A regional health service is inviting tenders for a powered hand for adults who have lost the four fingers of one hand but keep the palm, thumb and wrist.
It is a myoelectric partial-hand prosthesis with four powered fingers, controlled by the muscles left in the hand.

1. Supply 200 a year, each shaped to the wearer's scan. Reference wearer: left hand, palm 64 mm broad and 41 mm thick, ending 60 mm beyond the cuff; forearm 70 mm across.
2. The wearer's own thumb stays usable, and the wrist bends at least 40° each way.
3. The row of knuckles is at most 90 mm across. No finger is longer than 110 mm from knuckle to tip. The whole hand with batteries weighs at most 600 g.
4. For carrying bags: 5 kg hooked on the first segment of any finger, 20 kg over all four. A fingertip takes a 15 N push.
5. Index, middle and ring fingers each lift 0.7 kg at the tip, the little finger 0.35 kg. A grip, once made, holds without using current.
6. An unloaded finger closes through 90° at the knuckle within 1.2 s.
7. Six hours of ordinary use on one charge. The wearer changes batteries with the other hand, without tools.
8. Whatever sits on the forearm is at most 130 mm across and 110 mm along the arm.
9. It works in sweat and splashes, but not under water. Skin-contact materials must pass ISO 10993.
10. Switching off must work even when the controller has crashed.
11. A clinic replaces a finger within 10 minutes, with hand tools and no soldering.
12. Production cost is at most €6,000 a hand. The maker is a small precision-engineering workshop. It has no fibre-laminating skills, and a production tool must pay for itself within two years of orders.

## Design

**What the loads ask of one finger**

1. Carrying sets the structure. A bag handle settles about 39 mm from the knuckle, so 5 kg gives 49 N × 39 mm = 1.9 N m at the pivot.
2. Lifting sets the drive. The tip load also turns the middle joint, which moves 1.24 times as fast as the knuckle when the finger is open. That asks 6.9 N × (85 + 1.24 × 33) mm = 0.87 N m, and the return spring adds 0.01. The little finger needs 3.4 N × (72 + 1.24 × 29) mm = 0.37 N m.

**Where four motors can go**

3. The palm is full of the wearer's hand. Motors on the forearm would have to pull cords over a wrist that changes their length by about 20 mm. So each finger carries its motor in its first segment.
4. A 10 mm gearmotor fits an aluminium 7075 tube 12.6 mm wide. Knuckles stand 20.5 mm apart, and the row measures about 82 mm over its fairings.
5. The three longer fingers take a 40 mm motor, which ends 46.8 mm from the knuckle. The little finger's middle joint is at 43 mm, so it gets a 32 mm motor of half the power.

**Holding a grip without current**

6. Spur or bevel gears would need a brake or a steady current. A worm of 4.95° lead locks itself while friction in the mesh stays above about 0.08 (tan 4.95° × cos 20°).
7. The toothed sector is fixed to the hand, and the worm climbs round it with the finger. The ratio is 25:1 behind a 64:1 gearhead.
   - Speed: 360 rpm / 25 = 86°/s, or 1.05 s for 90°.
   - Peak torque: 0.1 N m × 25 × 0.39 efficiency = 0.97 N m. The little finger has 0.52 N m.
   - Rated torque: 0.6 N m, so the full lift is a short effort, which the worm then holds.
8. The carrying load puts 1.91 N m / 7.53 mm = 254 N along the worm. The gearhead's wheels and output must not feel it. The worm runs in its own bronze tail bush and thrust plate, and a 3 × 6 × 2.8 mm thrust ball bearing takes the gripping thrust, which goes on through the gearhead's solid front flange and a spring pin into the housing. The worm is case-hardened 16MnCr5 and the sector phosphor bronze.

**Bending the middle joint**

9. A second motor has no room. A link bar would have to swing in the 2.7 mm high channel under the motor. A 0.5 mm UHMWPE cord fits there. It runs from the fixed sector under a roller to a pin in the distal segment, and bends the joint from 16° to 114° as the knuckle closes.
10. A tension spring straightens the joint with 2.6 N × 3.9 mm = 10 N mm. An M2 screw, reached through the fingertip, takes up 1.5 mm of cord.

**A finger that comes off with one screw**

11. The sector's foot ends in a 4 × 5 mm tang, in a broached window in the knuckle block. The bag's moment there, 49 N × 47 mm = 2.3 N m, becomes about 770 N on roof and floor, acting two thirds of the 4.5 mm engagement apart. The walls take most of that; one M2 screw keeps the tang in and down on the floor. The fit is ground to 0.01 mm of play, because play here shows at the fingertip.
12. A plug in the finger would mean threading wires at the clinic. Two gilt rings on the finger and two spring wipers on the block connect as the finger slides in.

**Getting the load into the hand**

13. Laminate is ruled out by the maker's skills. The frame is printed in PA12 from the scan, with a 2.2 mm skin and a 2 mm cup inside it. The cup carries the hand load through a silicone socket; four screwed anchors only keep the silicone in place. A 50 mm zip opens the socket.
14. M2 threads in nylon would be the weak link. Each block screws to a 2 mm stainless plate whose laddered tabs are potted in the frame. The pull on the palm tab is 49 N × 52 mm / 17 mm = 150 N. The little finger's plate has no tab on the back, since the frame has no room for one there.

**Forearm and wrist**

15. Two packs of 7.4 V and 0.8 Ah hold 11.8 Wh, which allows 2 W on average for six hours. In line with the 67 mm controller housing, the 62 mm packs would break the 110 mm limit. Flat beside it they would take 128 of the 130 mm and stand off a round arm. With the packs tilted down 35° the unit measures 116 mm across and, with the nose that leads the wiring in, 96 mm along.
16. Nothing rigid crosses the wrist, just a silicone bellows. At 45° its crown spans 2 × 41.8 mm × sin(31° ± 22.5°), or 12 to 67 mm. Two cords stop it at 65 mm of its middle length, before the harness pulls. The harness lies inside in S-folds with 43 mm of slack.
17. Four gilt stainless domes pick up the muscle signals, and a fifth is their ground. The controller reads grip and end of travel from motor current, so no encoders are needed. The button cuts the main transistor through its own chip, and a watchdog does the same.

**Making 200 hands**

- Printed PA12, mostly painted where it shows: frame, housing, cradle, battery cases, terminal and nose. With one or two of each per hand, the cost aim favours printing over mould tools. Distal segments, fingertips, knuckle guards and bellows clamps are printed too, unpainted.
- Moulded: the fairings and wiper pads, 800 of each a year. The fairing's openings all draw in one direction.
- Pressed silicone: finger covers and bellows, and the thumb sleeve and socket in moulds printed for the wearer.
- Milled: finger housings and knuckle blocks. The palm side of each housing stays open for the cutter, and a bonded printed guard closes it.
- Turned: worms, bushes, anchors and domes. The sector is hobbed before its foot is dowelled and welded on, because the hob cannot pass the tang.
- Laser-cut: plates, rings, wipers, tendon levers and grommets.
- Bought: gearmotors, thrust bearings, pins, screws, connectors, cells and zip.

**Assembly and service**

1. Slide worm, bearing, thrust plate and motor into the housing and pin the motor. Set 0.05 mm of end play with the tail bush.
2. Pin in the sector with its cord. Fit rings, roller, distal segment and spring, set the middle joint, then bond on the guard.
3. Pot the plates in the frame. Add blocks with wipers, then fairings, then the fingers.
4. Build the band on its tested harness, and screw its terminal to the frame.
5. Mate the finger plugs, slide in the socket, fit its screws and bond in the thumb sleeve.
6. Pull on the covers and latch the batteries.

For service, a finger leaves through its fairing after one screw. The band's lid is bedded in silicone that peels.

**Check against the brief**

- Wrist 40°: to be tested. At 40° the bellows' crown closes to 16 mm and at 45° to 12 mm, and it should fold to about 11.4 mm.
- Thumb: its way out is open and lined; to be tried on the wearer.
- Knuckle row 82 of 90 mm, longest finger 52 + 28.5 + 15 = 95.5 of 110 mm: met.
- Mass: estimated at 450 g; to be weighed.
- 5 kg a finger, 20 kg in all: to be proof-tested. The printed frame and the little finger's single tab are the places to watch; their stresses are still to be worked out.
- 15 N at the tip: to be tested. The cord's knot holds about half of its 450 N strength, against an estimated 96 N a strand.
- Lifting: to be tested. The open finger, the worst place, asks about 0.9 of the 0.97 N m peak, and that peak rests on an assumed worm efficiency of 0.39. Below 0.36 the motor's current limit must rise. Rated torque alone lifts less than 0.5 kg.
- Holding without current: to be tested with the grease chosen. If friction drops under 0.08, the grease or the worm's lead has to change.
- Closing in 1.05 s: met at the nominal 7.4 V, unloaded. Speed falls with voltage, so under about 6.5 V it would miss 1.2 s, and the battery cut-off must be set above that; to be timed on a nearly flat battery.
- Six hours: to be tested. The 4.5 V motors run on 7.4 V, so current and duty are limited.
- Battery change without tools: a latch and an ejecting spring are drawn for it; to be tried with the other hand alone.
- Forearm unit 116 × 96 mm, within 130 × 110 mm: met.
- Splashes: to be tested. The housing is sealed, but varnish for the boards has yet to be specified, and the finger joints are only shielded.
- ISO 10993: to be tested on all that touches skin: silicone, gilt domes, zip, strap, the painted cradle and the nickel-filled touch spot on the index finger.
- Switching off: laid out to work without the processor; to be tested with the processor halted.
- Finger change: one screw and no wires; to be timed.
- Cost: not costed. The €6,000 a hand, and the payback of the moulds over two years' 400 hands, must be worked out before the tender. Printed casings, shared finger parts and bought motors serve it.
- The return spring's end loops are its most stressed point and need a life test.

design.py (build123d, millimetres) builds the pieces and their assembly, and ends with product, the parts list, where each made piece names the folder of its shop programs. Its other words: bodies: what moves as one, the first standing still; joins: how the copies of a body hold; joints: a tree, each at 0 in the pose drawn; after: joints that move first; holds_by: the pair that keeps a setting, or hand, or load; flexible: thin and springy; couples: gears, screws, belts and cables; springs: their two ends; cables: drawn only; order: each copy with the way it comes from, and how far; show: about six seconds of the product at work; stands: false if it is held, hung or bolted down; comes_out: pulls right out; along: threaded on before the wire is fixed; flexes: a piece that bends as the hinge; bends: pressed aside as the other moves; in_place: wound, tied or threaded where it sits; limbs: a latch, tab or flap that bends as part of its piece; carries: the load of its use; yearly: how many are made in a year; spec: the ratings, loads, sizes and flows of such a product; drives: what moves each axis; tools: tool points with their payload; tolerances: datums, sizes and fits that matter, by piece. Part 1 of 4:

FILE: design.py
"""Powered four-finger partial-hand prosthesis, left hand, with its wrist band."""
import functools
import math

from build123d import *


# ---- The fingers on the hand. A finger's frame: origin on the knuckle pivot, X to the tip, Z to the back of the hand.
ROW_AT, ROW_YAW, ROW_RISE, ROW_ROLL = (-8.5, -76, 44), 7, 15.5, 24
KNUCKLE_PITCH = 20.5
FINGERS = ("index", "middle", "ring", "little")
KNUCKLE_AHEAD, KNUCKLE_UP, SPLAY = (0, 1.5, -3.5, -12.5), (0, 5.5, 8, 4.5), (-3.5, -0.5, 1, 3)
LONG, MEDIUM, SHORT = 52, 51, 43  # knuckle to middle joint
LENGTHS = (LONG, LONG, MEDIUM, SHORT)
MCP_RANGE, MCP_POSE = 90, 12
TENDON_RATIO, PIP_OPEN = 1.09, 16
PIP_POSE = PIP_OPEN + TENDON_RATIO * MCP_POSE
PIP_SHUT = PIP_OPEN + TENDON_RATIO * MCP_RANGE
MOTOR_Z, PIP_Z = 11, 10

# ---- Worm stage, 25:1, self-locking at 5 degrees of lead, packed with PTFE grease
MODULE, TEETH, PRESSURE, HELIX = 0.6, 25, 20, 4.95
WHEEL_R = MODULE * TEETH / 2 / math.cos(math.radians(HELIX))
LEAD = 2 * math.pi * WHEEL_R / TEETH
WHEEL_W, LOBE_R, LOBE_W = 4.5, 4.1, 6.5
BEVEL_R, BEVEL = 5.2, 0.5  # from this radius out, the faces fall away from the tendon
WHEEL_D, THROAT = 16.9, 0.6  # THROAT: the teeth wrap the worm, and stand so much further out at the wheel's faces
WHEEL_BACK, WHEEL_FOOT = -5.5, -3.9
SPINDLE_D, SPINDLE_L, WHEEL_BORE = 3, 14, 3.05
TIGHT = 0.01  # a hole for a pressed m6 pin is reamed so much under size
TENDON_D, TENDON_HOLE, TENDON_MOUTH, TENDON_SINK, TENDON_ANCHOR = 0.5, 1.5, 2.2, 3.2, (-2.8, 4)
FOOT_TOE, FOOT_SOLE, FOOT_HEEL, FOOT_BEVEL, FOOT_RELIEF = 5.2, -6.4, 3.5, 1.4, 1.1
TANG_W, TANG_H, TANG_Z, TANG_END, TANG_ROOT, TANG_LEAD = 4, 5, -2.4, -12.8, -7.5, 0.3
TANG_PLAY, TANG_TOLERANCE, WINDOW_TOLERANCE = 0.01, 0.003, 0.006  # in height and in width, ground and broached
DOWEL_X, DOWEL_D, DOWEL_L, DOWEL_BORE, DOWEL_DRILL = 3.3, 2, 6, 2.05, 5
WORM_D, WORM_FROM, WORM_TO, WORM_ROOT, WORM_GAP = 8.1, -3.7, 2.3, 5.4, 0.42  # WORM_GAP: the groove's width at its root
WORM_BOSS_D, JOURNAL_D, JOURNAL_PLAY, END_PLAY, DRIVE_FLAT, FLAT_FROM, DRIVE_L = 5.2, 3, 0.03, 0.05, 1.1, 6.7, 3.2
BUSH_D, BUSH_PITCH, BUSH_FACE, BUSH_SLOT, BUSH_SLOT_DEEP = 6, 0.5, -4.4, 1, 0.7  # M6 x 0.5
BEARING_D, BEARING_W, BEARING_WASHER, BEARING_CLEAR = 6, 2.8, 0.8, 3.2  # thrust ball bearing F3-6M
THRUST_RIM, THRUST_NOSE_D, THRUST_RECESS_D, THRUST_RECESS = 5.8, 8, 6.1, 0.5
MOTOR_D, MOTOR_X, MOTOR_LONG, MOTOR_SHORT = 10, 6.8, 40, 32
HUB_D, HUB_L, GEARHEAD_L, MOTOR_TAG_Z, MOTOR_TAG_L = 5, 4, 16, 2.5, 1.2
MOTOR_PIN_AT, MOTOR_PIN_L = (9, 6.7), 12

# ---- Proximal housing
TUBE_W, BELLY_Z, BELLY_R = 12.6, 2.5, 2.5
CROWN_Z = MOTOR_Z + TUBE_W / 2
TAIL_X, TAIL_Z, LUG_R, LUG_END, LUG_BLEND, TUBE_START = -7.8, 7, 3.6, 9.5, 3.5, 11
FORK_R, FORK_CROWN, FORK_BELLY = 6.7, 6, 7.5
SLOT_W, SLOT_R, CHANNEL_Z, WINDOW_Z, WINDOW_END = 6.6, 1.6, 5.2, 8.4, 7.5
ROOF_BACK, FORK_BACK = 13, 4  # where the channel's roof and the crown end, before the middle joint
MOTOR_BORE, BORE_FLOOR, WORM_ROOM, ROOM_FLOOR = 10.05, 5.5, 8.6, -5.2  # nothing seats on either floor
PIP_PIN_D, PIP_PIN_L, PIN_D, PIN_HOLE, PIN_LONG, PIN_SHORT = 2, 16, 1, 1.05, 12, 8
ROLLER_BACK, ROLLER_Z, ROLLER_D, ROLLER_L, ROLLER_BORE = 9.5, 4.4, 2.8, 6.3, 1.1
SPRING_NEAR, SPRING_FAR = (4.9, 2.5), (26.2, 2.8)  # its pins, from the middle joint
# The spring is wound with initial tension. It pulls 2.6 N on an arm of 3.9 when the finger is open, and 5.7 N when it is shut
SPRING_D, SPRING_WIRE, SPRING_COILS, SPRING_FREE, SPRING_TENSION = 4, 0.48, 33, 22.4, 2.3

# ---- Sliding contacts at the knuckle
RING_D, RING_BORE, RING_T, INSULATOR_T, GLUE = 7, 4.3, 0.5, 0.4, 0.05
PAD_H, PAD_Y, PAD_BACK, NOTCH_Y = 2.4, 8.1, -11.6, 6.45
WIPER_T, WIPER_W, WIPER_TAIL_Y = 0.2, 1.5, 4.8
WIPER_PATH = [(2.1, -90, 0.4), (7.8, -25, 0.5), (0.7, 55, 0.5), (1.5, 0, 0)]  # straight, bend, inside radius: solder tail, leaf, contact, lead-in

# ---- Knuckle block and mounting plate
BASE_X, BLOCK_FACE, BLOCK_W, BLOCK_FOOT, BLOCK_R, DIGIT_SCREW_X = -13, -8, 16, -8.4, 1.1, -10.5
BLOCK_STEP, BLOCK_SHOULDER, BLOCK_TOP, HORN_W = 0.3, 5, 10.3, 5.8
BLOCK_SCREWS, BLOCK_SEAT, HEAD_BORE = [(0, 7.4), (-5.1, -1.8), (5.1, -1.8)], -10.1, 4.1
M2_CLEAR, M2_DRILL, M2_SINK = 2.2, 1.6, 4.5
LEAD_AT, LEAD_HOLE, LEAD_SLEEVE, GROOVE_W, GROOVE_DEEP = (-4, 2.6), 3, (3, 2, 5.5), 2.5, 2.6
PLATE_T, PLATE_W, PLATE_TOP, PLATE_FOOT, PLATE_R = 2, 14.6, 9.7, -4.1, 2.3
TAB_W, TAB_NECK, TAB_ROOT, TAB_RISE, TAB_SKEW = 7, 0.3, 1, 15, 18
RUNG, RUNG_PITCH, WINDOW_W, WINDOW_R, PALM_RUNGS = 1.6, 4.4, 3.4, 0.5, 4
BACK_RUNGS = 1

# ---- Fairing over the knuckle, and the guard that closes its palm side
# Fairing rows: x, half width at the shoulder and at the hem, height of the shoulder and of the crown
FAIRING_ROWS = [(-13.6, 9.1, 9.4, 6, 14.8), (-11, 9.3, 9.6, 7.4, 17.5), (-7.5, 9.5, 9.8, 9, 19.6), (-2.5, 9.6, 9.9, 10.3, 20.8),
                (2, 9.3, 9.7, 10.9, 20.5), (5.5, 8.6, 9.3, 11, 19.7), (8.3, 7.6, 8.8, 11, 18.6)]
FAIRING_WALL, FAIRING_HEM, FAIRING_LIP, FAIRING_LEAN, FAIRING_R = 1.1, -7, 7.9, 5.5, 8  # FAIRING_LEAN: of the mouth
DRAFT, SHUT_OFF, FAIRING_BACK, FAIRING_PLAY, FAIRING_PAD, FAIRING_SCREW_AT = 0.6, 4, 1.3, 0.1, 7.5, (5.2, 7.4)
COWL_W, COWL_R, COWL_BACK, COWL_EDGE, COWL_WALL, CHIN_X, CHIN_R = 14, 7.7, 170, 1.2, 1.1, 5, 5.3
COWL_SLOT, SLOT_HEAD, LID_END, LID_Z = 4.7, (3.8, 6.8), 19.5, (2.2, 3)
LID_RIB, COWL_LEAD, COWL_LEAD_D = 2, (4.4, -1.7), 1.4  # COWL_LEAD: the motor leads' way in from the slip rings

# ---- Distal segment, fingertip and cover
DISTAL_L, CHEEK_R, CHEEK_END, CHEEK_GAP, PIP_BORE, JOINT_PLAY = 21, 4.4, 12, 13, 2.3, 0.3
SPRING_SLOT, SPRING_FLOOR, SPRING_END, LEVER_GAP = 4.4, 0.3, 28, 4.2
LEVER_T, LEVER_R, LEVER_END, TENDON_PIN_AT = 1, 2.1, 27.5, (3.1, -0.5)
SLIDE_W, SLIDE_H, SLIDE_L, SLIDE_NOSE_D, SLIDE_NOSE_L, SLIDE_EYE, SLIDE_MOUTH = 4, 3, 8.6, 2.8, 2.6, 0.9, 1.6
SLIDE_THREAD, SLIDE_DRILL, SLIDE_WALL, TAKE_UP, KEY_WAY = 4.9, 5.9, 3.7, 1.5, 2.3  # the screw takes up 1.5 of tendon and lets out 1
SLIDE_X, SLIDE_Z = DISTAL_L - SLIDE_WALL - TAKE_UP, TENDON_PIN_AT[1] - (DOWEL_D + TENDON_D) / 2
TIP_PIN_X, TIP_PIN_L, ROLL_PIN_D, ROLL_PIN_WALL = 24.5, 8, 1.5, 0.3  # ISO 8752
DIP_LONG, DIP_SHORT, TIP_BEND, COVER_WALL = 28.5, 24, 20, 1.2
DIPS = (DIP_LONG, DIP_LONG, DIP_SHORT, DIP_SHORT)
FLEX_WALL, FLEX_FROM, FLEX_TO = 0.55, -13, 20  # over the middle joint the cover, of 25 Shore A, is a loose thin skin
NAIL_AT, NAIL_L, NAIL_W, NAIL_R, NAIL_DEEP = 8.5, 8, 7.5, 2.5, 0.3
CREASE_AT, CREASE_W, CREASE_FOOT = -1, 0.6, 2.5  # the line across the back of the last joint
COVER_BACK = (33.5, 33.5, 33.5, 31.5)  # the rim, behind the middle joint
# Cover rows: station, lean of the section, half width, height above and below, fullness above and below
SLEEVE_ROWS = [*((x, 0, 7.5, 8.45, 8.6, 2.25, 4.2) for x in (-36, -18, -13)), (-8.5, 1, 8.2, 8.7, 8.8, 2.3, 4), (-4, 6, 9.3, 9, 8.6, 2.6, 3.6)]
JOINT_ROWS = [(0, -14, 9.5, 8.7, 8.2, 2.8, 3.2), (4.5, -6, 9.3, 7.9, 7.6, 3, 3.1), (10, 0, 8.3, 6.9, 6.8, 2.9, 2.9), (16, 0, 7, 6.2, 6.2, 2.6, 2.8), (20, 0, 6.6, 5.9, 6, 2.5, 2.8)]
KNOB_ROW = (-1, 8, 6.7, 6.8, 5.8, 2.2, 2.5)
TIP_ROWS = [(2, -3, 6.6, 6.4, 5.6, 2.2, 2.4), (5, 0, 6.2, 5, 5.5, 2.6, 2.3), (9.5, 0, 6.1, 4.7, 5.3, 2.6, 2.2), (12.3, 0, 5.2, 4.1, 4.4, 2.4, 2.1),
            (14, 0, 3.5, 2.8, 2.9, 2.2, 2), (14.7, 0, 2, 1.6, 1.6, 2, 2), (15, 0, 0.6, 0.5, 0.5, 2, 2)]
TIP_DOME = 9.5  # where the tip starts to close
DISTAL_ROWS = [(-6, 8, 6, 4), (0, 8.05, 6, 4), (5, 7.9, 5.9, 3.8), (10, 6.9, 5.4, 3.2), (16, 5.6, 4.8, 2.8), (DISTAL_L, 5.3, 4.6, 2.6)]  # x, half width, half height, fullness
TOUCH_AT, TOUCH_LEAN, TOUCH_D, TOUCH_STEM, TOUCH_T, TOUCH_DEEP = 9.5, 50, 5.5, 3, 1, 0.6

# ---- Frame: a net of 16 points round each of six rows
FRAME_NET = [
    [(-18, 2, 85), (-12, 2, 85), (12, 2, 85), (18, 2, 85), (20, 3, 81), (23, 4, 75), (38, 4, 71), (47, 3, 60),
     (48, 1, 37), (35, 1, 22), (8, 1, 21), (-20, 0, 24), (-36, 0, 39), (-34, 0, 64), (-22, 1, 74), (-19, 2, 81)],
    [(-18, -6, 86), (-12, -6, 86), (12, -6, 86), (17, -6, 86), (20, -6, 81), (22, -6, 75), (38, -6, 71), (51, -6, 59),
     (53, -6, 36), (36, -6, 21), (8, -6, 20), (-22, -6, 23), (-38, -6, 39), (-35, -6, 63), (-23, -6, 74), (-20, -6, 81)],
    [(-19, -24, 85), (-13, -24, 85), (11, -23, 85), (16, -23, 85), (18, -23, 80), (22, -22, 74), (40, -21, 68), (51, -19, 53),
     (56, -19, 27), (39, -19, 9), (8, -23, 19), (-25, -23, 21), (-41, -23, 37), (-39, -23, 60), (-26, -23, 73), (-22, -24, 80)],
    [(-16, -43, 83), (-11, -43, 83), (11, -41, 83), (16, -41, 83), (19, -40, 77), (25, -38, 69), (41, -35, 62), (52, -31, 45),
     (55, -31, 19), (42, -32, 0), (9, -41, 21), (-27, -40, 20), (-44, -40, 36), (-41, -40, 57), (-27, -41, 70), (-20, -42, 77)],
    [(-15, -51, 72), (-9, -51, 73), (10, -50, 72), (17, -49, 70), (22, -48, 65), (30, -46, 60), (43, -42, 53), (52, -38, 37),
     (54, -41, 15), (45, -43, -1), (12, -54, 24), (-23, -53, 23), (-41, -53, 36), (-39, -52, 53), (-26, -53, 63), (-20, -52, 68)],
    [(-11, -59, 57), (-3, -59, 57), (8, -59, 56), (17, -58, 55), (26, -56, 51), (36, -53, 47), (45, -48, 40), (52, -44, 29),
     (54, -47, 12), (48, -51, 1), (15, -64, 27), (-16, -67, 28), (-29, -65, 38), (-28, -62, 48), (-21, -60, 54), (-16, -59, 56)]]
FRAME_WALL = 2.2
# In front the skin rolls over to the arc of the knuckles, in the row's frame: the arc's foremost point, its radius to each side, and the shares of width and height that are left there
KNUCKLE_ARC, KNUCKLE_RADII, FRAME_CLOSES = (-10.7, 17, 6), (150, 85), (0.88, 0.7)
# At the wrist it rolls in to the mouth, which the socket's anchors pass: x from and to, z from and to, fullness
MOUTH, MOUTH_FULL, MOUTH_FLOOR, RIM_Y, RIM_CLOSES, RIM_LEAN = (-31.5, 43, 22.8, 74.2), 3.2, -3.5, 8, 0.7, 28
# The little finger stands out from the hand's edge, on a seat that carries on its fairing's dome: x, half width, height above and below SEAT_Z
SEAT_ROWS, SEAT_Z, SEAT_FULL = [(-12, 9.3, 13.2, 13.8), (-14.5, 9.2, 11.6, 13.6), (-17, 7.9, 8.6, 12.4), (-19, 4.5, 4.5, 9)], 2.6, (3.2, 4)
SEAT_FLOOR, SEAT_WALL, SEAT_KEY, SEAT_GAP = 4.5, 2, 0.6, (1.2, 0.3)  # SEAT_GAP: beside and over a fairing
PALM_RIBS = [(-2, 9), (-2, 2), (-2, 2), (-9, 9)]  # across each long tab
CUP_WALL, CUP_COLLAR, CUP_WINDOW, STRUT_D, STRUT_TO = 2, 3, (-19, 15, -37.5), 8, (8, -34, 50)  # the cup that the socket sits in
CUP_PROPS = [((-16, -19, 56), (-40, -19, 73)), ((18, -16, 56), (30, -16, 80))]  # from the cup to the back of the shell
WIRE_WAY, WIRE_WAY_DEEP, NUT_WAY, NUT_WAY_HIGH, NUT_WAYS = (-27, -22), 1, 9, 3.4, (0, 0, 30, 9, 13)  # NUT_WAYS: how far toward the wrist
PRINT_PLAY, PRINT_FIT = 0.2, 0.3  # in sintered nylon: at each side of a slide, and across a hole or slot
THUMB_FROM, THUMB_TO, THUMB_R = (-23, -28, 34), (-45, -73, 21), 16
THUMB_LINER, THUMB_RIM = 1.2, 1.6  # the sleeve's wall, and the radius of its rolled rim
PALM_X, PALM_Y, PALM_Z, PALM_R, PALM_FLARES, BULKHEAD = 12.5, -32, 40, 8, (-3, 1), 1.2  # the palm is cut back to here, clear of the zip and the ball of the thumb
# Socket screws: a point outside the frame and one inside it
ANCHOR_RAYS = [((44, -8, 77), (27, -8, 58)), ((-39, -8.5, 73), (-19, -8.5, 59)), ((-33, -66, 58), (-19.5, -54, 44)), ((25, -7.5, 10), (20, -7.5, 40))]
ANCHOR_D, ANCHOR_L, ANCHOR_FLANGE, ANCHOR_FLANGE_T, ANCHOR_DEEP, ANCHOR_PAD = 6, 4, 11, 1, 2.5, 14
ANCHOR_KEYS, ANCHOR_KEY_D, ANCHOR_KEY_R = 6, 1.3, 4.2  # holes in the flange, which the silicone fills
M4_CLEAR, SPOT_D, SPOT_DEEPS, FRAME_BOSS = 4.5, 8.2, (0.5, 1.3, 0.5, 1.6), 11

# ---- Inner socket: y, x from and to
SOCKET_ROWS = [(20, -27, 35, 29, 72), (8, -27.5, 42, 26.5, 72), (-4, -27.5, 42, 26, 72), (-16, -27, 39, 27.5, 70.5),
               (-28, -26, 34, 32, 68.5), (-36, -23, 27, 37, 65), (-40.5, -16, 17, 43, 60), (-42, -6, 6, 49, 54)]
SOCKET_WALL, SOCKET_FULL, WEB_REACH = 2.5, 2.3, (9, 27, 9)
DOME_RAYS = [((8, -19, 85), (8, -19, 55)), ((8, -31, 85), (8, -30, 55)), ((40, -19.5, 21), (21, -17, 43)), ((30, -31, 22), (15, -26, 44)), ((50, -22, 56), (20, -19, 52))]
DOME_D, DOME_H, DOME_STUD, DOME_RIM, DOME_PAD, DOME_GRIP, DOME_SINK = 9, 2.5, 5.2, 0.8, 11, 2.6, 0.5
SHOULDER_D, SHOULDER_L, DOME_RUN_OUT, DOME_WASHER = 4, 2.2, 0.85, (7, 3.2, 0.6)  # the nut clamps on the shoulder, and the silicone is squeezed 15%
EYELET_T, EYELET_REACH, EYELET_TURNS = 0.3, 5.5, (135, 215, 180, 180, 180)
AMP_AT, AMP_TILT, AMP_W, AMP_L, AMP_T, AMP_RIM, AMP_GRIP = (-6.5, -24, 71), 6, 13, 22, 0.8, 1.2, 0.25
AMP_LEDGE, AMP_WELL, AMP_PLUG = 0.7, 1.5, (5, 2, 2.8)
AMP_PADS, AMP_PAD_PITCH, AMP_PAD_EDGE = (3, 2, 0, -1, 1), 2.8, 1.5  # each dome's pad along the edge
ZIP_AT, ZIP_R, ZIP_CUFF, ZIP_L = (4, -1, 25.4), 68, 17.5, 50  # it follows the palm on an arc, from ZIP_CUFF degrees behind its lowest point
ZIP_W, ZIP_LAND, ZIP_TAPE, ZIP_PITCH, ZIP_SLIT, ZIP_STOP = 5, 12, 0.5, 1.2, 1.5, 3  # ZIP_STOP: the round hole that ends the slit
# Molex PicoBlade wire-to-wire pairs, clipped under the frame's hump
SHROUD, RECEPTACLE, PLUG_DEEP = (5.6, 8, 4.3), (4.25, 4, 3.2), 3.2
PLUG_AT, PLUG_PITCH, JAW_T, JAW_L, JAW_BARB = (-12.1, -33, 79.2), 7.2, 1, 3.4, 0.35

# ---- Wrist bridge, along y at the height BRIDGE_Z
BRIDGE_Z, NOSE_W, NOSE_H, NOSE_R = 80, 36.5, 9.6, 3.5
BELLOWS_FROM, BELLOWS_TO, BELLOWS_W, BELLOWS_H, BELLOWS_R = 8, 51, 38, 12.6, 5.1
GROOVES, RIB_PITCH, RIB_GAP, RIB_DEEP, RIB_R, BELLOWS_WALL = 7, 4.8, 1.5, 2.6, 0.9, 0.6
SEAM_AT, SEAM_W, SEAM_DEEP = 2.5, 0.5, 0.3  # the line round the nose, from its mouth
# Sections across the bridge: width, height, corner radius
NECK, HARNESS_WAY, CLAMP_TUBE, CLAMP_FLANGE = (32, 6.6, 2.8), (23, 3.6, 1.5), (30, 5.4, 2.6), (34, 9, 4.4)
COLLAR, CLAMP_L, CLAMP_T, CLAMP_STOP, CLAMP_SQUEEZE, BEAD, BEAD_L = 0.8, 4, 1, 0.7, 0.1, 1, 1.2
TETHER_X, TETHER_Z, TETHER_BOW, TETHER_HOLE = 13.2, 1.6, 21.5, 1.2
GROMMET_T, GROMMET_SLIT, GROMMET_CUT, WIRE_D = 2, (12.4, 0.45), 0.3, 0.6
WRIST_Z, FOLD_FROM, WIRE_FOLDS, WIRE_FOLD_R = 50.5, 17, 3, 5  # the wearer's wrist axis, and the harness's S-folds
TERMINAL_W, TERMINAL_Z, TERMINAL_L, TERMINAL_WALL, TERMINAL_SCREW_Y, TERMINAL_SEAT = 30, (75.6, 82.6), 12, 1.1, -6.5, 85.6

# ---- Band
CASE_FROM, CASE_TO, CASE_FLOOR, CASE_SEAM, CASE_TOP, CASE_WALL = 78, 145, 74, 80, 86, 1.3
CASE_SIDE = [(18, CASE_FLOOR), (22, 79.6), (22, 82.4), (15, CASE_TOP)]
CASE_SCREWS, CASE_BOSS, CASE_SEAT = [(x, y) for y in (97, 127) for x in (-13.5, 13.5)], 5, 73
BOARD_W, BOARD_L, BOARD_T, BOARD_Y, BOARD_Z, BOARD_HOLE = 34, 52, 1, 109.5, 77.2, 2.4
BUTTON_AT, BUTTON_D, BUTTON_FLANGE, BUTTON_DISH, BUTTON_TRAVEL, LAMP_AT, LAMP = (10.5, 87), 5, 6.4, 10, 0.25, (-10.5, 89), (3.2, 1.6)
BUTTON_SUNK, DISH_DEEP = 0.3, 0.5  # the button lies under the lid's face, where a knock can't reach it
BUTTON_STEM, BUTTON_FLANGE_T, BUTTON_WELL, SEAL_D, SEAL_BORE, SEAL_T = 3, 0.8, 8.8, 11.6, 2.6, 0.5
LAP_T, LAP_H, LAP_FOOT = 0.9, 1.3, 0.8  # the base's upstand inside the lid
SWITCH_SIZE, SWITCH_H, BUTTON_FLOAT = (2.8, 4.2, 1.4), 1.9, 0.35  # BUTTON_FLOAT keeps the lid from holding the switch down
HARNESS_PLUG, POWER_PLUG = (13, 2, 2.8), (8, 2, 2)  # only what stands out of the JST SH and Molex Pico-Lock 2.0 sockets is drawn
SOCKET_BACK, POWER_X = 0.7, 5.2  # SOCKET_BACK: the sockets' mouths, from the board's edge
POWER_WIRE, POWER_SLOT, POWER_SLOT_AT, OUTLET_Z = 0.9, (2.3, 1.3), (142, 78.9), 2.2  # the batteries' leads
CRADLE_X, CRADLE_Z, CRADLE_TILT, CRADLE_T, CRADLE_END, RAIL_T = 37.6, 63.5, 35, 2.5, 146.5, 1.2
SADDLE_Z, SADDLE_Y, SADDLE_POCKET, TRAY_POCKET = 70.8, (80, 139), (20, 53, 2), (33, 42, 1.3)
LATCH_W, LATCH_L, LATCH_T, LATCH_SLIT, LATCH_BARB, LATCH_NOSE, LATCH_SWING = 13, 15, 1.5, 1.6, 1, 4.2, 5.5
FLANGE_X, FLANGE_T, FLANGE_Y, BAR_D, BAR_Z, STRAP_SLOT = 46, 2.6, (79, 139), 4, 44.5, (26.5, 2.5)
BATTERY_FROM, BATTERY_L, BATTERY_W, BATTERY_H, BATTERY_FLAT, BATTERY_EAVE, BATTERY_WALL = 77, 62, 39, 10, 28, 7, 1
RAIL_Z, RAIL_DEEP, GRIP, GRIP_GROOVE, GAUGE_AT, GAUGE = (2.2, 4), 1, (14, 2.2, 2.4), (1.2, 0.9), 56.5, (4, 1.6)
GROOVE_FROM, RAIL_FROM, RAIL_RAMP, LEAD_IN = 4, 5, 4, 1.2  # the grooves are blind at the grip end, so a battery goes in only one way
HATCH, HATCH_BACK, HATCH_LEDGE = (16, 3.8), 1.5, 1.5
EJECT_D, EJECT_WIRE, EJECT_COILS, EJECT_FREE, EJECT_L, EJECT_Z = 3.6, 0.4, 6, 9.2, 6, 6.3
CELL, GUARD, CONTACT_X, CONTACT_Z, CONTACT_D, CONTACT_HEAD = (30, 53, 3.7), (28, 3.6, 1.6), 5, 5, 3, 4
POGO_D, POGO_L, POGO_FLANGE, POGO_FLANGE_T, POGO_SEAT, POGO_BOSS, POGO_BOSS_L = 2, 5.5, 3, 0.5, 0.9, 4.4, 3.2
LEDGE_SIDE, LEDGE_REAR, LEDGE_T = 2, 1.5, 1.2  # the seat of a battery's floor
STRAP_W, STRAP_T, STRAP_Y, ARM_Z, ARM_R, FOLD_R = 25, 1.5, 108, 36.5, 35, 2.05
CLIP_T, CLIP_LEG = 0.5, 5

LOW = (Align.CENTER, Align.CENTER, Align.MIN)
HIGH = (Align.CENTER, Align.CENTER, Align.MAX)
CUT, KEEP = Mode.SUBTRACT, Mode.INTERSECT
ROW = Pos(*ROW_AT) * Rot(0, 0, ROW_YAW - 90) * Rot(0, -ROW_RISE, 0) * Rot(-ROW_ROLL, 0, 0)
BASES = [ROW * Pos(KNUCKLE_AHEAD[k], k * KNUCKLE_PITCH, KNUCKLE_UP[k]) * Rot(0, 0, SPLAY[k]) for k in range(4)]
PROXIMALS = [base * Rot(0, MCP_POSE, 0) for base in BASES]
DISTALS = [at * Pos(length, 0, PIP_Z) * Rot(0, PIP_POSE, 0) for at, length in zip(PROXIMALS, LENGTHS)]
CRADLES = [Pos(side * CRADLE_X, BATTERY_FROM, CRADLE_Z) * Rot(0, side * CRADLE_TILT, 0) for side in (1, -1)]
AMP = Pos(*AMP_AT) * Rot(AMP_TILT, 0, 0)
ZIP = Pos(*ZIP_AT)


# ======== Features that many pieces use
def spot(place, *point):
    """A point of a piece, in the frame that the piece is placed in."""
    return tuple((place * Pos(*point)).position)


def way(place, *direction):
    return tuple(Vector(spot(place, *direction)) - place.position)


def tan(degrees):
    return math.tan(math.radians(degrees))


def slab(x0, x1, y0, y1, z0, z1, mode=Mode.ADD, at=Location()):
    with Locations(at * Pos((x0 + x1) / 2, (y0 + y1) / 2, (z0 + z1) / 2)):
        Box(abs(x1 - x0), abs(y1 - y0), abs(z1 - z0), mode=mode)


def rod(d, start, end, mode=Mode.ADD, at=Location()):
    start, end = Vector(spot(at, *start)), Vector(spot(at, *end))
    with Locations(Plane(start, z_dir=end - start)):
        Cylinder(d / 2, (end - start).length, align=LOW, mode=mode)


def cross_hole(d, x, z, reach=12):
    rod(d, (x, -reach, z), (x, reach, z), CUT)


def sink(d, at, into):
    """A 90 degree countersink or lead-in, d across at its mouth."""
    with Locations(Plane(at, z_dir=into)):
        Cone(d / 2, 0, d / 2, align=LOW, mode=CUT)


def across(y):
    """The sketch plane at y: x to the right, z up; it extrudes toward -y."""
    return Plane.XZ.offset(-y)


def turned(profile):
    """A piece turned about Z from its (radius, z) outline."""
    with BuildPart() as piece:
        with BuildSketch(Plane.XZ):
            Polygon(*profile, align=None)
        revolve(axis=Axis.Z)
    return piece.part


def sleeve(outside, bore, length):
    return turned([(bore / 2, 0), (outside / 2, 0), (outside / 2, length), (bore / 2, length)])


def touch(point, centre, radius, side):
    """Where a line from the point touches the circle."""
    out = Vector(*point) - Vector(*centre)
    at = Vector(*centre) + out.normalized().rotate(Axis.Z, side * math.degrees(math.acos(radius / out.length))) * radius
    return at.X, at.Y


def eased(rows, steps, count):
    """Rows at even distances, on smooth curves through the given ones that never overshoot. steps: how far these lie apart."""
    rates = [[(v - u) / h for u, v in zip(a, b)] for a, b, h in zip(rows, rows[1:], steps)]
    slopes = [rates[0], *([2 * p * q / (p + q) if p * q > 0 else 0 for p, q in zip(a, b)] for a, b in zip(rates, rates[1:])), rates[-1]]
    out = []
    for i in range(count):
        s, k = i * sum(steps) / (count - 1), 0
        while k < len(steps) - 1 and s > steps[k]:
            s, k = s - steps[k], k + 1
        t, h = s / steps[k], steps[k]
        out.append([(1 + 2 * t) * (1 - t) ** 2 * a + t * (1 - t) ** 2 * h * p + t * t * (3 - 2 * t) * b + t * t * (t - 1) * h * q
                    for a, b, p, q in zip(rows[k], rows[k + 1], slopes[k], slopes[k + 1])])
    return out


def hoop(points):
    """A smooth closed curve just inside the polygon of the points."""
    p = [Vector(q) for q in points]
    seam = (p[-1] + p[0] * 4 + p[1]) / 6
    poles = [seam, (p[0] * 2 + p[1]) / 3, *p[1:], (p[0] * 2 + p[-1]) / 3, seam]
    return Wire([Edge.make_bspline(poles, [0] * 3 + list(range(len(p) + 1)) + [len(p)] * 3, 3)])


def oval(place, half, above, below, full_above, full_below, count=24):
    """A section across X; a fullness of 2 is an ellipse, 6 nearly a square."""
    points = []
    for k in range(count):
        c, s = math.sin(2 * math.pi * (k + 0.5) / count), -math.cos(2 * math.pi * (k + 0.5) / count)
        high, full = (above, full_above) if s > 0 else (below, full_below)
        r = (abs(c) ** full + abs(s) ** full) ** (-1 / full)
        points.append(Vector(spot(place, 0, half * r * c, high * r * s)))
    return hoop([(points[k] * 8 - points[k - 1] - points[(k + 1) % count]) / 6 for k in range(count)])


def strip(path, thick):
    """The edge view of a bent strip that starts along +x, and the frame at the start of each straight."""
    at, frames, sides = Location(), [], ([], [])
    for straight, angle, radius in path:
        frames.append(at)
        end = at * Pos(straight, 0)
        centre = radius + thick if angle > 0 else -radius
        swung = [end * Pos(0, centre) * Rot(0, 0, angle * f) * Pos(0, -centre) for f in (0, 0.5, 1)]
        for edges, y in zip(sides, (0, thick)):
            edges.append(Edge.make_line(spot(at, 0, y), spot(end, 0, y)))
            if angle:
                edges.append(Edge.make_three_point_arc(*(spot(p, 0, y) for p in swung)))
        at = swung[-1]
    ends = [Edge.make_line(spot(p, 0, 0), spot(p, 0, thick)) for p in (frames[0], at)]
    return Face(Wire(sides[0] + sides[1] + ends)), frames


# ======== Knuckle
TAB_SKEWS = (TAB_SKEW, TAB_SKEW, TAB_SKEW, -TAB_SKEW)  # the tabs lean away from the thumb, and the little finger's from the hand's edge
PLATE_PATH = [(TAB_ROOT, 90 + TAB_RISE, PLATE_T), (PLATE_TOP - PLATE_FOOT + 2 * TAB_NECK, 90 - TAB_RISE, PLATE_T), (TAB_ROOT, 0, 0)]
EDGE_PLATE_PATH = [PLATE_PATH[0], (PLATE_TOP - PLATE_FOOT + TAB_NECK, 0, 0)]  # at the hand's edge the frame has no room for a tab on the back
PLATE_LEGS = strip(PLATE_PATH, PLATE_T)[1]
PLATE_LIES = Plane.XZ.location * Pos(BASE_X, PLATE_FOOT - TAB_NECK) * Rot(0, 0, 90) * PLATE_LEGS[1].inverse()
# Each tab's frame, in the middle of the sheet where its ladder starts (X along it, Y the finger's), and its number of rungs
TABS = [(Plane(spot(end, 0, PLATE_T / 2), x_dir=way(end, out, 0), z_dir=way(end, 0, out)).location, rungs)
        for end, out, rungs in ((PLATE_LIES, -1, PALM_RUNGS), (PLATE_LIES * PLATE_LEGS[2] * Pos(TAB_ROOT, 0), 1, BACK_RUNGS))]


def ladder_windows(rungs):
    return [(RUNG / 2 + (k + 0.5) * RUNG_PITCH, 0) for k in range(rungs)]


def ladder(rungs, skew):
    """A tab in the flat, from the end of its bend."""
    length, half, turn = RUNG + rungs * RUNG_PITCH, TAB_W / 2 * math.cos(math.radians(skew)), Rot(0, 0, skew)
    with BuildSketch() as tab:
        Polygon((0, -TAB_W / 2), spot(turn, length, -half)[:2], spot(turn, length, half)[:2], (0, TAB_W / 2), align=None)
        fillet(tab.vertices().sort_by(Axis.X)[2:], RUNG)
        with Locations(turn), Locations(*ladder_windows(rungs)):
            RectangleRounded(RUNG_PITCH - RUNG, WINDOW_W, WINDOW_R, mode=CUT)
    return tab.face()


def mounting_plate(path, skew):
    """Its ladder tabs are potted in the frame with epoxy, which keys into their windows. Under 5 kg on the finger the long one, in the palm, is pulled with 150 N."""
    with BuildPart() as plate:
        extrude(PLATE_LIES * strip(path, PLATE_T)[0], TAB_W / 2, both=True)
        with BuildSketch(Plane.YZ.offset(BASE_X)):
            with Locations((0, (PLATE_TOP + PLATE_FOOT) / 2)):
                RectangleRounded(PLATE_W, PLATE_TOP - PLATE_FOOT, PLATE_R)
        extrude(amount=-PLATE_T)
        for at, rungs in TABS[:len(path) - 1]:
            extrude(at * ladder(rungs, skew), PLATE_T / 2, both=True)
        for d, (y, z) in [(LEAD_HOLE, LEAD_AT), *((2, at) for at in BLOCK_SCREWS + FAIRING_SCREWS)]:
            rod(d, (BASE_X, y, z), (BASE_X - PLATE_T, y, z), CUT)
    return plate.part


def make_mounting_plate():
    return mounting_plate(PLATE_PATH, TAB_SKEWS[0])


def make_edge_mounting_plate():
    return mounting_plate(EDGE_PLATE_PATH, TAB_SKEWS[3])


def block_outline():
    """It steps in for the wiper pad, and again for the fairing's back wall. The horn between stops the opening finger."""
    side = [(BLOCK_W / 2, BLOCK_FOOT), (BLOCK_W / 2, BLOCK_STEP), (NOTCH_Y, BLOCK_STEP), (NOTCH_Y, BLOCK_SHOULDER), (HORN_W / 2, BLOCK_SHOULDER), (HORN_W / 2, BLOCK_TOP)]
    with BuildSketch() as outline:
        Polygon(*side, *[(-y, z) for y, z in side[::-1]], align=None)
        fillet([v for v in outline.vertices() if math.dist((abs(v.X), v.Y), side[1]) > 0.01], BLOCK_R)
    return outline.face()


def make_knuckle_block():
    """The digit's tang is a close, greased slip fit in its broached window, whose walls take the finger's moments. One screw in the palm edge keeps it in."""
    with BuildPart() as block:
        extrude(Plane.YZ.offset(BASE_X) * block_outline(), BLOCK_FACE - BASE_X, dir=(1, 0, 0))
        slab(BASE_X, BLOCK_FACE, -TANG_W / 2, TANG_W / 2, TANG_Z - TANG_H / 2, TANG_Z + TANG_H / 2, CUT)
        slab(BASE_X, BASE_X + GROOVE_DEEP, -BLOCK_W, BLOCK_W, LEAD_AT[1] - GROOVE_W / 2, LEAD_AT[1] + GROOVE_W / 2, CUT)
        for y, z in BLOCK_SCREWS:
            rod(M2_CLEAR, (BASE_X, y, z), (BLOCK_FACE, y, z), CUT)
            rod(HEAD_BORE, (BLOCK_SEAT, y, z), (BLOCK_FACE, y, z), CUT)
        rod(M2_CLEAR, (DIGIT_SCREW_X, 0, BLOCK_FOOT), (DIGIT_SCREW_X, 0, TANG_Z), CUT)
        sink(M2_SINK, (DIGIT_SCREW_X, 0, BLOCK_FOOT), (0, 0, 1))
    return block.part


def foot_outline(stock=0.0):
    floor, roof, back = TANG_Z - TANG_H / 2 - stock, TANG_Z + TANG_H / 2 - TANG_PLAY + stock, TANG_ROOT
    relief = FOOT_RELIEF / math.sqrt(2) - END_PLAY  # the cutter runs into the corner, so that the wheel lies on both flats
    with BuildSketch() as outline:
        Polygon((TANG_END, floor), (back, floor), (back + FOOT_BEVEL, FOOT_SOLE), (FOOT_TOE, FOOT_SOLE), (FOOT_TOE, WHEEL_FOOT), (WHEEL_BACK, WHEEL_FOOT),
                (WHEEL_BACK, FOOT_HEEL), (WHEEL_BACK - FOOT_BEVEL, FOOT_HEEL), (back + FOOT_RELIEF / 2, roof), (TANG_END, roof), align=None)
        fillet([outline.vertices().sort_by_distance((back, z, 0))[0] for z in (floor, roof)], FOOT_RELIEF * 0.95)
        chamfer(outline.vertices().group_by(Axis.X)[0], TANG_LEAD + stock)
        with Locations((WHEEL_BACK + relief, WHEEL_FOOT + relief)):
            Circle(FOOT_RELIEF, mode=CUT)
    return outline.face()


def make_wheel_foot():
    # The tang is dowelled and laser-welded to the sector once that has its teeth, since a hob can't pass it
    with BuildPart() as foot:
        extrude(Plane.XZ * foot_outline(), (TANG_W - TANG_PLAY) / 2, both=True)
        for side in (1, -1):
            slab(-TANG_W, 0, -TANG_W, TANG_W, -TANG_H, TANG_H, CUT, Pos(TANG_END + TANG_LEAD, side * (TANG_W - TANG_PLAY) / 2, TANG_Z) * Rot(0, 0, -side * 45))
        rod(2, (DIGIT_SCREW_X, 0, BLOCK_FOOT), (DIGIT_SCREW_X, 0, FOOT_HEEL), CUT)
        rod(DOWEL_BORE, (DOWEL_X, 0, FOOT_SOLE), (DOWEL_X, 0, WHEEL_FOOT), CUT)
    return foot.part


FAIRING_SCREWS = [(side * FAIRING_SCREW_AT[0], FAIRING_SCREW_AT[1]) for side in (1, -1)]
FAIRING_SILL, FAIRING_LINTEL = BLOCK_SHOULDER + BLOCK_R - 2 * FAIRING_PLAY, BLOCK_TOP + FAIRING_PLAY  # its back wall stands round the block's horn


def fairing_section(x, half, hem, shoulder, crown, low):
    """Toward the mouth the sections lean as it does."""
    lean, flare, rise = tan(FAIRING_LEAN) * max(x / FAIRING_LIP, 0), (hem - half) / (shoulder - FAIRING_HEM), crown - shoulder
    half_arch = [(half, shoulder), (half - 0.58 * rise * flare, shoulder + 0.58 * rise), (0.58 * half, crown), (0, crown)]
    right, left = ([(x + lean * (CROWN_Z - z), side * y, z) for y, z in [(half + flare * (shoulder - low), low), *half_arch]] for side in (1, -1))
    return Wire([Edge.make_line(*right[:2]), Edge.make_bezier(*right[1:]), Edge.make_bezier(*left[:0:-1]), Edge.make_line(left[1], left[0]), Edge.make_line(left[0], right[0])])


@functools.cache
def fairing_body(wall=0.0):
    """The fairing's dome, or with a wall the room under it. Its lip closes on the finger's tube to 0.3."""
    rows = eased(FAIRING_ROWS, [math.dist(a[::4], b[::4]) for a, b in zip(FAIRING_ROWS, FAIRING_ROWS[1:])], 11)
    slants = [math.dist(a[::4], b[::4]) / (b[0] - a[0]) for a, b in zip(rows[:1] + rows, rows[1:] + rows[-1:])]
    return Solid.make_loft([fairing_section(x, half - wall, hem - wall, shoulder, crown - wall * slant, FAIRING_HEM - 1 - wall)
                            for (x, half, hem, shoulder, crown), slant in zip(rows, slants)])


def fairing_side(top=24):
    """What the fairing keeps of its dome, seen from the side: a round chin, and a cut corner that leaves the block's foot bare."""
    mouth = [(FAIRING_LIP + (CROWN_Z - z) * tan(FAIRING_LEAN), z) for z in (FAIRING_HEM, top)]
    with BuildSketch(Plane.XZ) as outline:
        Polygon((BLOCK_FACE, FAIRING_HEM), *mouth, (BASE_X + (top - FAIRING_LINTEL) * tan(DRAFT), top), (BASE_X, FAIRING_LINTEL),
                (BASE_X + (FAIRING_LINTEL - TANG_Z) * tan(SHUT_OFF), TANG_Z), align=None)
        fillet(outline.vertices().sort_by(Axis.X)[-1], FAIRING_R)
    return outline.sketch.face()

def fairing_pad():
    """The face of the back wall that lies on the mounting plate."""
    with BuildPart() as pad:
        with BuildSketch(Plane.XY.offset(FAIRING_LINTEL)):
            with Locations((BASE_X + FAIRING_WALL / 2, 0)):
                Rectangle(FAIRING_WALL, 2 * FAIRING_PAD)
        extrude(amount=FAIRING_SILL - FAIRING_LINTEL, taper=DRAFT)
    return pad.part


def fairing_room():
    """The hollow, less the back wall, which is slotted from below for the horn and the two screws."""
    face = [(BASE_X + FAIRING_BACK + (z - FAIRING_SCREW_AT[1]) * tan(DRAFT), z) for z in (FAIRING_SILL, 2 * BLOCK_TOP)]
    with BuildPart() as back:
        with BuildSketch(Plane.XZ):
            Polygon((BASE_X - 2, FAIRING_SILL), *face, (BASE_X - 2, 2 * BLOCK_TOP), align=None)
        extrude(amount=BLOCK_W, both=True)
        with BuildSketch(Plane.YZ):
            for y, wide, top in [(0, HORN_W + 3 * FAIRING_PLAY, FAIRING_LINTEL), *((y, M2_CLEAR, z + M2_CLEAR / 2) for y, z in FAIRING_SCREWS)]:
                with Locations((y, FAIRING_SILL)):
                    Trapezoid(wide, top - FAIRING_SILL, 90 - DRAFT, align=(Align.CENTER, Align.MIN))
        extrude(amount=2 * BASE_X, mode=CUT)
    with BuildPart() as room:
        add(fairing_body(FAIRING_WALL))
        add(back.part, mode=CUT)
    return room.part


def make_fairing():
    with BuildPart() as fairing:
        add(fairing_body())
        extrude(fairing_side(), BLOCK_W, both=True, mode=KEEP)
        add(fairing_pad())
        add(fairing_room(), mode=CUT)
    return fairing.part


def cowl_outline(inset=0.0):
    """A drum round the pivot, and a chin that lands on the block when the finger is shut."""
    chin, drum_r, chin_r = Vector(CHIN_X, BLOCK_FACE + CHIN_R), COWL_R - inset, CHIN_R - inset
    under = chin.normalized().rotate(Axis.Z, -math.degrees(math.acos((COWL_R - CHIN_R) / chin.length)))
    with BuildSketch(Plane.XZ) as outline:
        with BuildLine():
            RadiusArc((-drum_r, 0), under * drum_r, -drum_r)
            Line(under * drum_r, chin + under * chin_r)
            RadiusArc(chin + under * chin_r, chin + Vector(chin_r, 0), -chin_r)
            Polyline(chin + Vector(chin_r, 0), (CHIN_X + chin_r, CHANNEL_Z), (-drum_r, CHANNEL_Z), (-drum_r, 0))
        make_face()
    return outline.sketch.face()


def make_knuckle_guard():
    """Bonded under the housing's lugs. It hides slip rings, leads and teeth, and the wheel's foot passes through its T-shaped slot."""
    # It is a piece of its own, since a mill couldn't reach into a housing that is closed here
    with BuildPart() as guard:
        extrude(cowl_outline(), COWL_W / 2, both=True)
        fillet([e for e in guard.edges() if abs(e.center().Y) > 1 and e.center().Z < CHANNEL_Z - 1], COWL_EDGE)
        extrude(cowl_outline(COWL_WALL), SLOT_W / 2 + PRINT_PLAY, both=True, mode=CUT)
        extrude(Plane.XZ * housing_side(SHORT), COWL_W, both=True, mode=CUT)
        slab(0, 2 * COWL_R, -COWL_W, COWL_W, -COWL_R, 0, CUT, Rot(0, COWL_BACK, 0))
        slab(-COWL_R, SLOT_HEAD[1], -COWL_SLOT / 2, COWL_SLOT / 2, 2 * BLOCK_FACE, 0, CUT)
        slab(*SLOT_HEAD, -SLOT_W / 2 - PRINT_PLAY, SLOT_W / 2 + PRINT_PLAY, 2 * BLOCK_FACE, 0, CUT)
        cross_hole(COWL_LEAD_D, *COWL_LEAD)
        # A lid shuts the tendon's channel as far as the finger's cover. Its rib, between the strands, is bonded to the channel's roof
        for wide, top in ((SLOT_W - PRINT_FIT, LID_Z[1]), (LID_RIB, CHANNEL_Z - GLUE)):
            slab(CHIN_X + CHIN_R - COWL_WALL, LID_END, -wide / 2, wide / 2, LID_Z[0], top)
    return guard.part


def wheel_outline(shift):
    """Involute teeth, the first on +y, with their profile shifted out by so many millimetres."""
    pressure = math.atan(tan(PRESSURE) / math.cos(math.radians(HELIX)))
    base, root, tip = WHEEL_R * math.cos(pressure), WHEEL_R - 1.25 * MODULE + shift, WHEEL_R + MODULE + shift
    involute = lambda a: math.tan(a) - a
    half = lambda r: math.pi / 2 / TEETH + shift * math.tan(pressure) / WHEEL_R + involute(pressure) - involute(math.acos(min(base / r, 1)))
    at = lambda r, a: (-r * math.sin(a), r * math.cos(a))
    radii, step = (base + shift, WHEEL_R + shift, tip), 2 * math.pi / TEETH
    with BuildSketch() as teeth:
        with BuildLine():
            for a in (k * step for k in range(TEETH)):
                for side in (-1, 1):
                    Line(*(at(r, a + side * half(r)) for r in (root, radii[0])))
                    ThreePointArc(*(at(r, a + side * half(r)) for r in radii))
                ThreePointArc(at(tip, a - half(tip)), at(tip, a), at(tip, a + half(tip)))
                ThreePointArc(at(root, a + half(root)), at(root, a + step / 2), at(root, a + step - half(root)))
        make_face()
    return teeth.face()


def make_worm_wheel():
    """Throated, so that the worm bears along lines across two teeth: about 450 MPa at the peak torque, 640 under 5 kg."""
    # The sector lies wholly inside its blank, so that a hob can cut it, and the foot reaches out to hold it
    twist, middle, face = math.degrees(WHEEL_W / 2 * tan(HELIX) / WHEEL_R), wheel_outline(0), wheel_outline(THROAT)
    blank = [(0, -WHEEL_W / 2 - BEVEL * BEVEL_R / (WHEEL_D / 2 - BEVEL_R)), (WHEEL_D / 2, BEVEL - WHEEL_W / 2)]  # the cone that bevels the ends of the teeth
    with BuildPart() as wheel:
        loft([across(side * WHEEL_W / 2) * Rot(0, 0, -side * twist) * (face if side else middle) for side in (-1, 0, 1)])
        add(turned([*blank, *[(r, -y) for r, y in blank[::-1]]]), rotation=(90, 0, 0), mode=KEEP)
        rod(2 * LOBE_R, (0, -LOBE_W / 2, 0), (0, LOBE_W / 2, 0))
        slab(WHEEL_BACK, MOTOR_Z, -LOBE_W, LOBE_W, WHEEL_FOOT, MOTOR_Z, KEEP)
        cross_hole(WHEEL_BORE, 0, 0)
        cross_hole(TENDON_HOLE, *TENDON_ANCHOR)
        for side in (1, -1):
            mouth = Pos(TENDON_ANCHOR[0], side * (WHEEL_W + TENDON_SINK - TENDON_MOUTH) / 2, TENDON_ANCHOR[1])
            sink(TENDON_SINK, mouth.position, (0, -side, 0))
            rod(TENDON_SINK, (0, 0, 0), (0, side, 0), CUT, mouth)
        sink(WHEEL_BORE + 0.6, (0, LOBE_W / 2, 0), (0, -1, 0))
        rod(DOWEL_D - TIGHT, (DOWEL_X, 0, WHEEL_FOOT), (DOWEL_X, 0, WHEEL_FOOT + DOWEL_DRILL), CUT)
    return wheel.part


def drive_section(play=0.0):
    """The flatted socket of the gearhead's output, or with play the worm's end that slips into it."""
    with BuildSketch() as section:
        Circle((JOURNAL_D - play) / 2)
        with Locations((DRIVE_FLAT - play, 0)):
            Rectangle(JOURNAL_D, JOURNAL_D, align=(Align.MIN, Align.CENTER), mode=CUT)
    return section.face()


JOURNAL_R, WORM_TAIL, WORM_SHOULDER, WORM_END = (JOURNAL_D - JOURNAL_PLAY) / 2, TAIL_X + BUSH_SLOT_DEEP + 0.1, BUSH_FACE + END_PLAY, MOTOR_X + DRIVE_L
WORM_OUTLINE = [(JOURNAL_R - 0.3, WORM_TAIL), (JOURNAL_R, WORM_TAIL + 0.3), (JOURNAL_R, WORM_SHOULDER), (WORM_BOSS_D / 2, WORM_SHOULDER), (WORM_BOSS_D / 2, WORM_FROM),
                (WORM_D / 2 - 0.5, WORM_FROM), (WORM_D / 2, WORM_FROM + 0.5), (WORM_D / 2, WORM_TO), (JOURNAL_R, WORM_TO), (JOURNAL_R, WORM_END - 0.3), (JOURNAL_R - 0.3, WORM_END)]


def make_worm():
    """One piece with its shaft. It runs in the tail bush and the thrust plate, so the gearhead gives it nothing but torque."""
    root, out = WORM_ROOT / 2, WORM_D / 2 + 0.1
    mouth = WORM_GAP / 2 + (out - root) * tan(PRESSURE)
    with BuildPart() as groove:
        with BuildLine():
            Helix(LEAD, LEAD, root)
        with BuildSketch(Plane.XZ):
            Polygon((root, -WORM_GAP / 2), (out, -mouth), (out, mouth), (root, WORM_GAP / 2), align=None)
        sweep(is_frenet=True)
    with BuildPart() as worm:
        add(turned([(0, WORM_TAIL), *WORM_OUTLINE, (0, WORM_END)]), rotation=(0, 0, 45))
        for k in range(-3, 2):
            add(Pos(0, 0, k * LEAD) * groove.part, mode=CUT)
        slab(DRIVE_FLAT - JOURNAL_PLAY, JOURNAL_D, -JOURNAL_D, JOURNAL_D, FLAT_FROM, WORM_END, CUT)
    return worm.part


BUSH_OUTLINE = [(BUSH_D / 2 - 0.3, BUSH_FACE), (BUSH_D / 2, BUSH_FACE - 0.3), (BUSH_D / 2, TAIL_X)]


def make_tail_bush():
    """It sets the worm's end play once the motor is pinned: screwed in until it touches, backed off a tenth of a turn, and thread-locked.
    Its face takes the thrust of opening, and of a push on the back of the finger: 24 MPa under 5 kg."""
    with BuildPart() as bush:
        add(turned([(JOURNAL_D / 2, TAIL_X), *BUSH_OUTLINE[::-1], (JOURNAL_D / 2, BUSH_FACE)]))
        slab(-BUSH_D, BUSH_D, -BUSH_SLOT / 2, BUSH_SLOT / 2, TAIL_X, TAIL_X + BUSH_SLOT_DEEP, CUT)
    return bush.part


THRUST_FACE = WORM_TO + BEARING_W
THRUST_NOSE = THRUST_FACE - THRUST_RECESS
THRUST_OUTLINE = [(THRUST_NOSE_D / 2 - 0.3, THRUST_NOSE), (THRUST_NOSE_D / 2, THRUST_NOSE + 0.3), (THRUST_NOSE_D / 2, THRUST_RIM), (MOTOR_D / 2 - 0.2, THRUST_RIM),
                  (MOTOR_D / 2, THRUST_RIM + 0.5), (MOTOR_D / 2, MOTOR_X)]


def make_thrust_plate():
    """It seats the ball bearing that takes the thrust of the grip. It is bonded to the gearhead's face, and the motor's pin holds both."""
    seat = THRUST_RECESS_D / 2
    return turned([(JOURNAL_D / 2, THRUST_FACE), (seat, THRUST_FACE), (seat, THRUST_NOSE), *THRUST_OUTLINE, (JOURNAL_D / 2, MOTOR_X)])


# ======== Proximal segment
def tube_section(foot=BELLY_Z, corner=BELLY_R):
    with BuildSketch() as section:
        with BuildLine():
            Polyline((-TUBE_W / 2, MOTOR_Z), (-TUBE_W / 2, foot), (TUBE_W / 2, foot), (TUBE_W / 2, MOTOR_Z))
            ThreePointArc((TUBE_W / 2, MOTOR_Z), (0, CROWN_Z), (-TUBE_W / 2, MOTOR_Z))
        make_face()
        if corner:
            fillet(section.vertices().group_by(Axis.Y)[0], corner)
    return section.face()


def housing_side(length):
    """The housing from the side: the tail that swings under the fairing, the lugs, the fork."""
    pip, tail, lug_end = (length, PIP_Z), (TAIL_X, TAIL_Z), (LUG_END, BELLY_Z)
    belly, crown, swing = (length - FORK_BELLY, BELLY_Z), (length - FORK_CROWN, CROWN_Z + 0.1), CROWN_Z + 0.1
    nape = (TAIL_X, math.sqrt(swing ** 2 - TAIL_X ** 2))
    with BuildSketch() as side:
        with BuildLine():
            lug = ThreePointArc(touch(tail, (0, 0), LUG_R, 1), (0, -LUG_R), touch(lug_end, (0, 0), LUG_R, -1))
            fork = ThreePointArc(touch(belly, pip, FORK_R, 1), (length + FORK_R, PIP_Z), touch(crown, pip, FORK_R, -1))
            Polyline(lug @ 1, lug_end, belly, fork @ 0)
            Polyline(fork @ 1, crown, (0, swing))
            RadiusArc((0, swing), nape, -swing)
            Polyline(nape, tail, lug @ 0)
        make_face()
        fillet(side.vertices().sort_by_distance((*lug_end, 0))[0], LUG_BLEND)
    return side.face()


def housing_slots(length):
    """From the palm side: from x, to x, up to z. The tendon's channel, between the lugs, the wheel's window, the roller's bay, the fork."""
    start, end = TAIL_X - 4, length + FORK_R + 4
    return [(start, end, CHANNEL_Z), (start, WINDOW_END, TAIL_Z), (ROOM_FLOOR, WINDOW_END, WINDOW_Z),
            (length - ROOF_BACK, end, WINDOW_Z), (length - FORK_BACK, end, CROWN_Z + 0.5)]


def proximal_housing(length):
    end = length + FORK_R
    with BuildPart() as housing:
        extrude(Plane.YZ.offset(TUBE_START) * tube_section(), end - TUBE_START + 1, dir=(1, 0, 0))
        extrude(Plane.YZ.offset(TUBE_START) * tube_section(-LUG_R - 1, 0), TUBE_START - TAIL_X + 1, dir=(-1, 0, 0))
        extrude(Plane.XZ * housing_side(length), TUBE_W, both=True, mode=KEEP)
        for d, x in ((MOTOR_BORE, BORE_FLOOR), (WORM_ROOM, ROOM_FLOOR), (BUSH_D, TAIL_X)):
            rod(d, (x, 0, MOTOR_Z), (end + 1, 0, MOTOR_Z), CUT)
        for x0, x1, z in housing_slots(length):
            with BuildSketch(Plane.XY.offset(z)):
                with Locations(((x0 + x1) / 2, 0)):
                    RectangleRounded(x1 - x0, SLOT_W, SLOT_R if z < CROWN_Z else SLOT_W / 2 - 0.1)
            extrude(amount=-z - LUG_R - 1, mode=CUT)
        cross_hole(SPINDLE_D - TIGHT, 0, 0)
        cross_hole(ROLL_PIN_D, *MOTOR_PIN_AT)
        cross_hole(PIP_PIN_D - TIGHT, length, PIP_Z)
        cross_hole(PIN_HOLE, length - ROLLER_BACK, ROLLER_Z)
        cross_hole(PIN_HOLE, length + SPRING_NEAR[0], PIP_Z + SPRING_NEAR[1])
        sink(SPINDLE_D + 0.6, (0, TUBE_W / 2, 0), (0, -1, 0))
    return housing.part


def make_long_housing():
    return proximal_housing(LONG)


def make_medium_housing():
    return proximal_housing(MEDIUM)


def make_short_housing():
    return proximal_housing(SHORT)


def make_roller():
    return sleeve(ROLLER_D, ROLLER_BORE, ROLLER_L)


INSULATOR_OUTLINE = [((RING_BORE - GLUE) / 2, INSULATOR_T + RING_T), ((RING_BORE - GLUE) / 2, INSULATOR_T), (RING_D / 2, INSULATOR_T), (RING_D / 2, 0)]


def make_insulator():
    return turned([(WHEEL_BORE / 2, 0), *INSULATOR_OUTLINE[::-1], (WHEEL_BORE / 2, INSULATOR_T + RING_T)])


def make_slip_ring():
    return sleeve(RING_D, RING_BORE, RING_T)


def make_wiper():
    with BuildPart() as wiper:
        extrude(Plane.XZ * strip(WIPER_PATH, WIPER_T)[0], WIPER_W / 2, both=True)
    return wiper.part


WIPERS = [side * Pos(PAD_BACK + WIPER_T, WIPER_TAIL_Y, 0) * Rot(0, 0, 90) * Rot(-90, 0, 0) for side in (Location(), Rot(180, 0, 0))]


def wiper_pad_body():
    with BuildPart() as body:
        slab(PAD_BACK, BASE_X + GROOVE_DEEP - END_PLAY, -PAD_Y, PAD_Y, -PAD_H / 2, PAD_H / 2)
        for side in (1, -1):
            slab(BASE_X, BLOCK_FACE, side * (NOTCH_Y + END_PLAY), side * PAD_Y, -PAD_H / 2, PAD_H / 2)
    return body.part


def make_wiper_pad():
    """Moulded round both wipers, with their tails bare. It straddles the knuckle block in its groove, and the mounting plate shuts it in."""
    wiper = make_wiper()
    with BuildPart() as pad:
        add(wiper_pad_body())
        with Locations(*WIPERS):
            add(wiper, mode=CUT)
    return pad.part


def spring_ends():
    """Where the spring's loops bear on the far sides of their pins, from the middle joint along the proximal segment."""
    near, far = Vector(SPRING_NEAR[0], 0, SPRING_NEAR[1]), Vector(spot(Rot(0, PIP_POSE, 0), SPRING_FAR[0], 0, SPRING_FAR[1]))
    along = (far - near).normalized()
    return near - along * PIN_D / 2, far + along * PIN_D / 2


def make_return_spring():
    # Music wire of 2400 MPa, with a full loop at each end. When the finger is shut the coils bear 560 MPa in shear, the loops 1060 in bending. It is drawn as a plain tube
    near, far = spring_ends()
    return sleeve(SPRING_D, SPRING_D - 2 * SPRING_WIRE, (far - near).length)


# ======== Distal segment, fingertip, cover
LEVER_HOLES = [(DOWEL_BORE, (0, 0)), (DOWEL_D - TIGHT, TENDON_PIN_AT), (ROLL_PIN_D, (TIP_PIN_X, 0))]


def lever_outline(play=0.0):
    with BuildSketch() as outline:
        with Locations(((LEVER_END - LEVER_R) / 2, 0)):
            RectangleRounded(LEVER_END + LEVER_R + play, 2 * LEVER_R + play, 1 + play / 2)
    return outline.face()


def make_tendon_lever():
    """A pair carries the tendon's pull from its pin to the joint's, and runs on as the fingertip's tang."""
    with BuildPart() as lever:
        extrude(lever_outline(), LEVER_T, dir=(0, 0, 1))
        for d, at in LEVER_HOLES:
            rod(d, (*at, 0), (*at, LEVER_T), CUT)
    return lever.part


EYE_X = SLIDE_NOSE_L / 2 - SLIDE_L
